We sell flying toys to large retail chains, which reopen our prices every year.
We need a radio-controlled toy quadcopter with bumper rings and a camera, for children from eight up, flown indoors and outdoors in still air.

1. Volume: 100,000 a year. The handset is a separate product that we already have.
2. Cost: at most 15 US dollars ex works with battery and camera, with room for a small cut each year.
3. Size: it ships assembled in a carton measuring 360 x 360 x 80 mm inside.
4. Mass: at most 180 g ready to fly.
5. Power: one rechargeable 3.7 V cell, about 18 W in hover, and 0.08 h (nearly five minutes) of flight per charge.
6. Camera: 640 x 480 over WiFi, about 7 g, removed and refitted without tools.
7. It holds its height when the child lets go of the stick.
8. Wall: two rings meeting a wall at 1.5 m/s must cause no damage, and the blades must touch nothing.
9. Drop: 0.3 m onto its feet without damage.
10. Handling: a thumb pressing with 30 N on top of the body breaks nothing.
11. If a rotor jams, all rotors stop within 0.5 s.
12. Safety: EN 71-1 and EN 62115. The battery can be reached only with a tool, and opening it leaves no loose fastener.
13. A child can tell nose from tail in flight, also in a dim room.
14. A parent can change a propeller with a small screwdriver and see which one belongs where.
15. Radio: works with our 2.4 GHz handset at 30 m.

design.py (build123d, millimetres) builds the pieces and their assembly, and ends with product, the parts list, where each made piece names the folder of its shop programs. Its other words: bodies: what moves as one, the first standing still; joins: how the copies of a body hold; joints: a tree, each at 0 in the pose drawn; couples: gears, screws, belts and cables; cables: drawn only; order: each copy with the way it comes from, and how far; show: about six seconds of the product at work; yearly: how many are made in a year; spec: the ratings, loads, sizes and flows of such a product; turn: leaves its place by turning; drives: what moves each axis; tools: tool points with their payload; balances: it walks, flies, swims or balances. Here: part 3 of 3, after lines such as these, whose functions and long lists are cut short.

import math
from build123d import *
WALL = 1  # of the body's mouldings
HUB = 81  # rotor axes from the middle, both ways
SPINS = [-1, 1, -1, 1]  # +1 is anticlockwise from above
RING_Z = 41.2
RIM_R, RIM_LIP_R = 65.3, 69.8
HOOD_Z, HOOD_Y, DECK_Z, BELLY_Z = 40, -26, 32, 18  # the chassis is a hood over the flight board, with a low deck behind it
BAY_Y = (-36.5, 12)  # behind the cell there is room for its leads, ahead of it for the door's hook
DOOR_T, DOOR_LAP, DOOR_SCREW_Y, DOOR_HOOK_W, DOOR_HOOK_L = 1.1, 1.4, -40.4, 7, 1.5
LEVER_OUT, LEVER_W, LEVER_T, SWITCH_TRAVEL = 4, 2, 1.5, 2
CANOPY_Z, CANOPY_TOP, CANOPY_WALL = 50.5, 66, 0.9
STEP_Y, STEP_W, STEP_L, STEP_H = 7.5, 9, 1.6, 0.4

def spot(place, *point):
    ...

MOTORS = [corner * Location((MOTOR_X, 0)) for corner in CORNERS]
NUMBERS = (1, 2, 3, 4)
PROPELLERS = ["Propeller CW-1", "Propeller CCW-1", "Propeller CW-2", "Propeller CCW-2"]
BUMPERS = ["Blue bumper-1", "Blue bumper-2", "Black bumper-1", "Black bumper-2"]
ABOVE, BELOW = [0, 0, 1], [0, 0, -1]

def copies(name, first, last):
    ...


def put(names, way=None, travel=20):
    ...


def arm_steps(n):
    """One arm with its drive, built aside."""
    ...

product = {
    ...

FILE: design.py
    # Motors, battery and camera come with their plugs on. The chassis lies on its back until the belly is screwed on.
    # The battery's socket hangs on the board's leads; it is plugged outside the bay and stowed with the cell.
    # The door is hooked in, and its screw draws it shut.
    # The bumpers are stretched over the lips rather than slid on
    "order": [
        *[step for n in NUMBERS for step in arm_steps(n)],
        {"group": "board", "steps": [
            put(["Flight board-1"]),
            put([*copies("Motor socket", 1, 4), "Camera socket-1"], BELOW, 6),
            put(["Power switch-1", "Switch lever-1"], BELOW, 6),
        ]},
        {"group": "belly", "steps": [put(["Belly-1"]), put(["Door insert-1"], BELOW, 6)]},
        {"group": "door", "steps": [put(["Battery door-1"]), put(["Door screw-1"], BELOW, 8), put(["Door clip-1"], [-1, 0, 0], 8)]},
        {"group": "battery", "steps": [put(["Battery-1"]), put(["Battery socket-1"], ABOVE, 8), put(["Battery plug-1"], [0, -1, 0], 12)]},
        *[{"group": f"ring {n}", "steps": [put([f"Rim-{n}"]), put([BUMPERS[n - 1]], ABOVE, 20)]} for n in NUMBERS],
        {"group": "canopy", "steps": [put(["Canopy-1"]), put(["Fin-1"], ABOVE, 20), put(copies("Fin screw", 1, 2), BELOW, 20)]},
        {"group": "camera", "steps": [
            put(["Camera case-1"]),
            put(["Camera board-1", "Camera lens-1"], ABOVE, 14),
            put(["Camera lid-1"], ABOVE, 10),
            put(copies("Camera screw", 1, 2), BELOW, 12),
        ]},
        put(["Chassis-1"]),
        put(["Barometer pad-1"], BELOW, 20),
        put(["@board"], BELOW, 25),
        put(copies("Board screw", 1, 4), BELOW, 25),
        *[put([f"@arm {n}"], BELOW, 25) for n in NUMBERS],
        put(copies("Motor plug", 1, 4), BELOW, 16),
        put(["@belly"], BELOW, 30),
        put(copies("Belly screw", 1, 8), BELOW, 30),
        *[put([f"@ring {n}"], ABOVE, 45) for n in NUMBERS],
        put(copies("Spoke screw", 1, 8), BELOW, 35),
        put(["@canopy"], ABOVE, 20),
        put(["Canopy screw-1"], ABOVE, 16),
        put(PROPELLERS, ABOVE, 20),
        put(copies("Propeller screw", 1, 4), ABOVE, 16),
        put(["@camera"], [0, 1, 0], 24),
        put(["Camera plug-1"], [1, 0, 0], 16),
        put(["@battery"], BELOW, 20),
        {"put": ["@door"], "turn": {"at": [0, BAY_Y[1], BELLY_Z + WALL + DOOR_T / 2], "axis": [1, 0, 0], "angle": 7}, "path": [[0, -DOOR_HOOK_L - 0.3, 0], [0, 0, -16]]},
    ],
    "show": [
        {"move": {"power": SWITCH_TRAVEL}, "seconds": 0.5},
        {"light": True, "seconds": 0.5},
        {"move": {f"rotor {n}": 360 * spin for n, spin in zip(NUMBERS, SPINS)}, "seconds": 1},
        {"move": {f"rotor {n}": 2880 * spin for n, spin in zip(NUMBERS, SPINS)}, "seconds": 3, "steady": True},
        {"move": {f"rotor {n}": 3240 * spin for n, spin in zip(NUMBERS, SPINS)}, "seconds": 1},
    ],
    "spec": {
        "size": [320, 320, 74], "grams": 145, "volts": 3.7, "watts": 18, "run_hours": 0.08,
        # a wall met at 1.5 m/s by two bumpers, a drop of 0.3 m on the feet, and a thumb on the canopy
        "loads": [
            {"on": "Rim-1", "newtons": 17, "way": [0, -1, 0], "at": [-HUB, HUB + RIM_LIP_R, RING_Z]},
            {"on": "Foot-1", "newtons": 19, "way": ABOVE, "at": spot(MOTORS[0], 0, 0, 0)},
            {"on": "Canopy-1", "newtons": 30, "way": BELOW, "at": [0, STEP_Y, CANOPY_TOP]},
        ],
    },
}
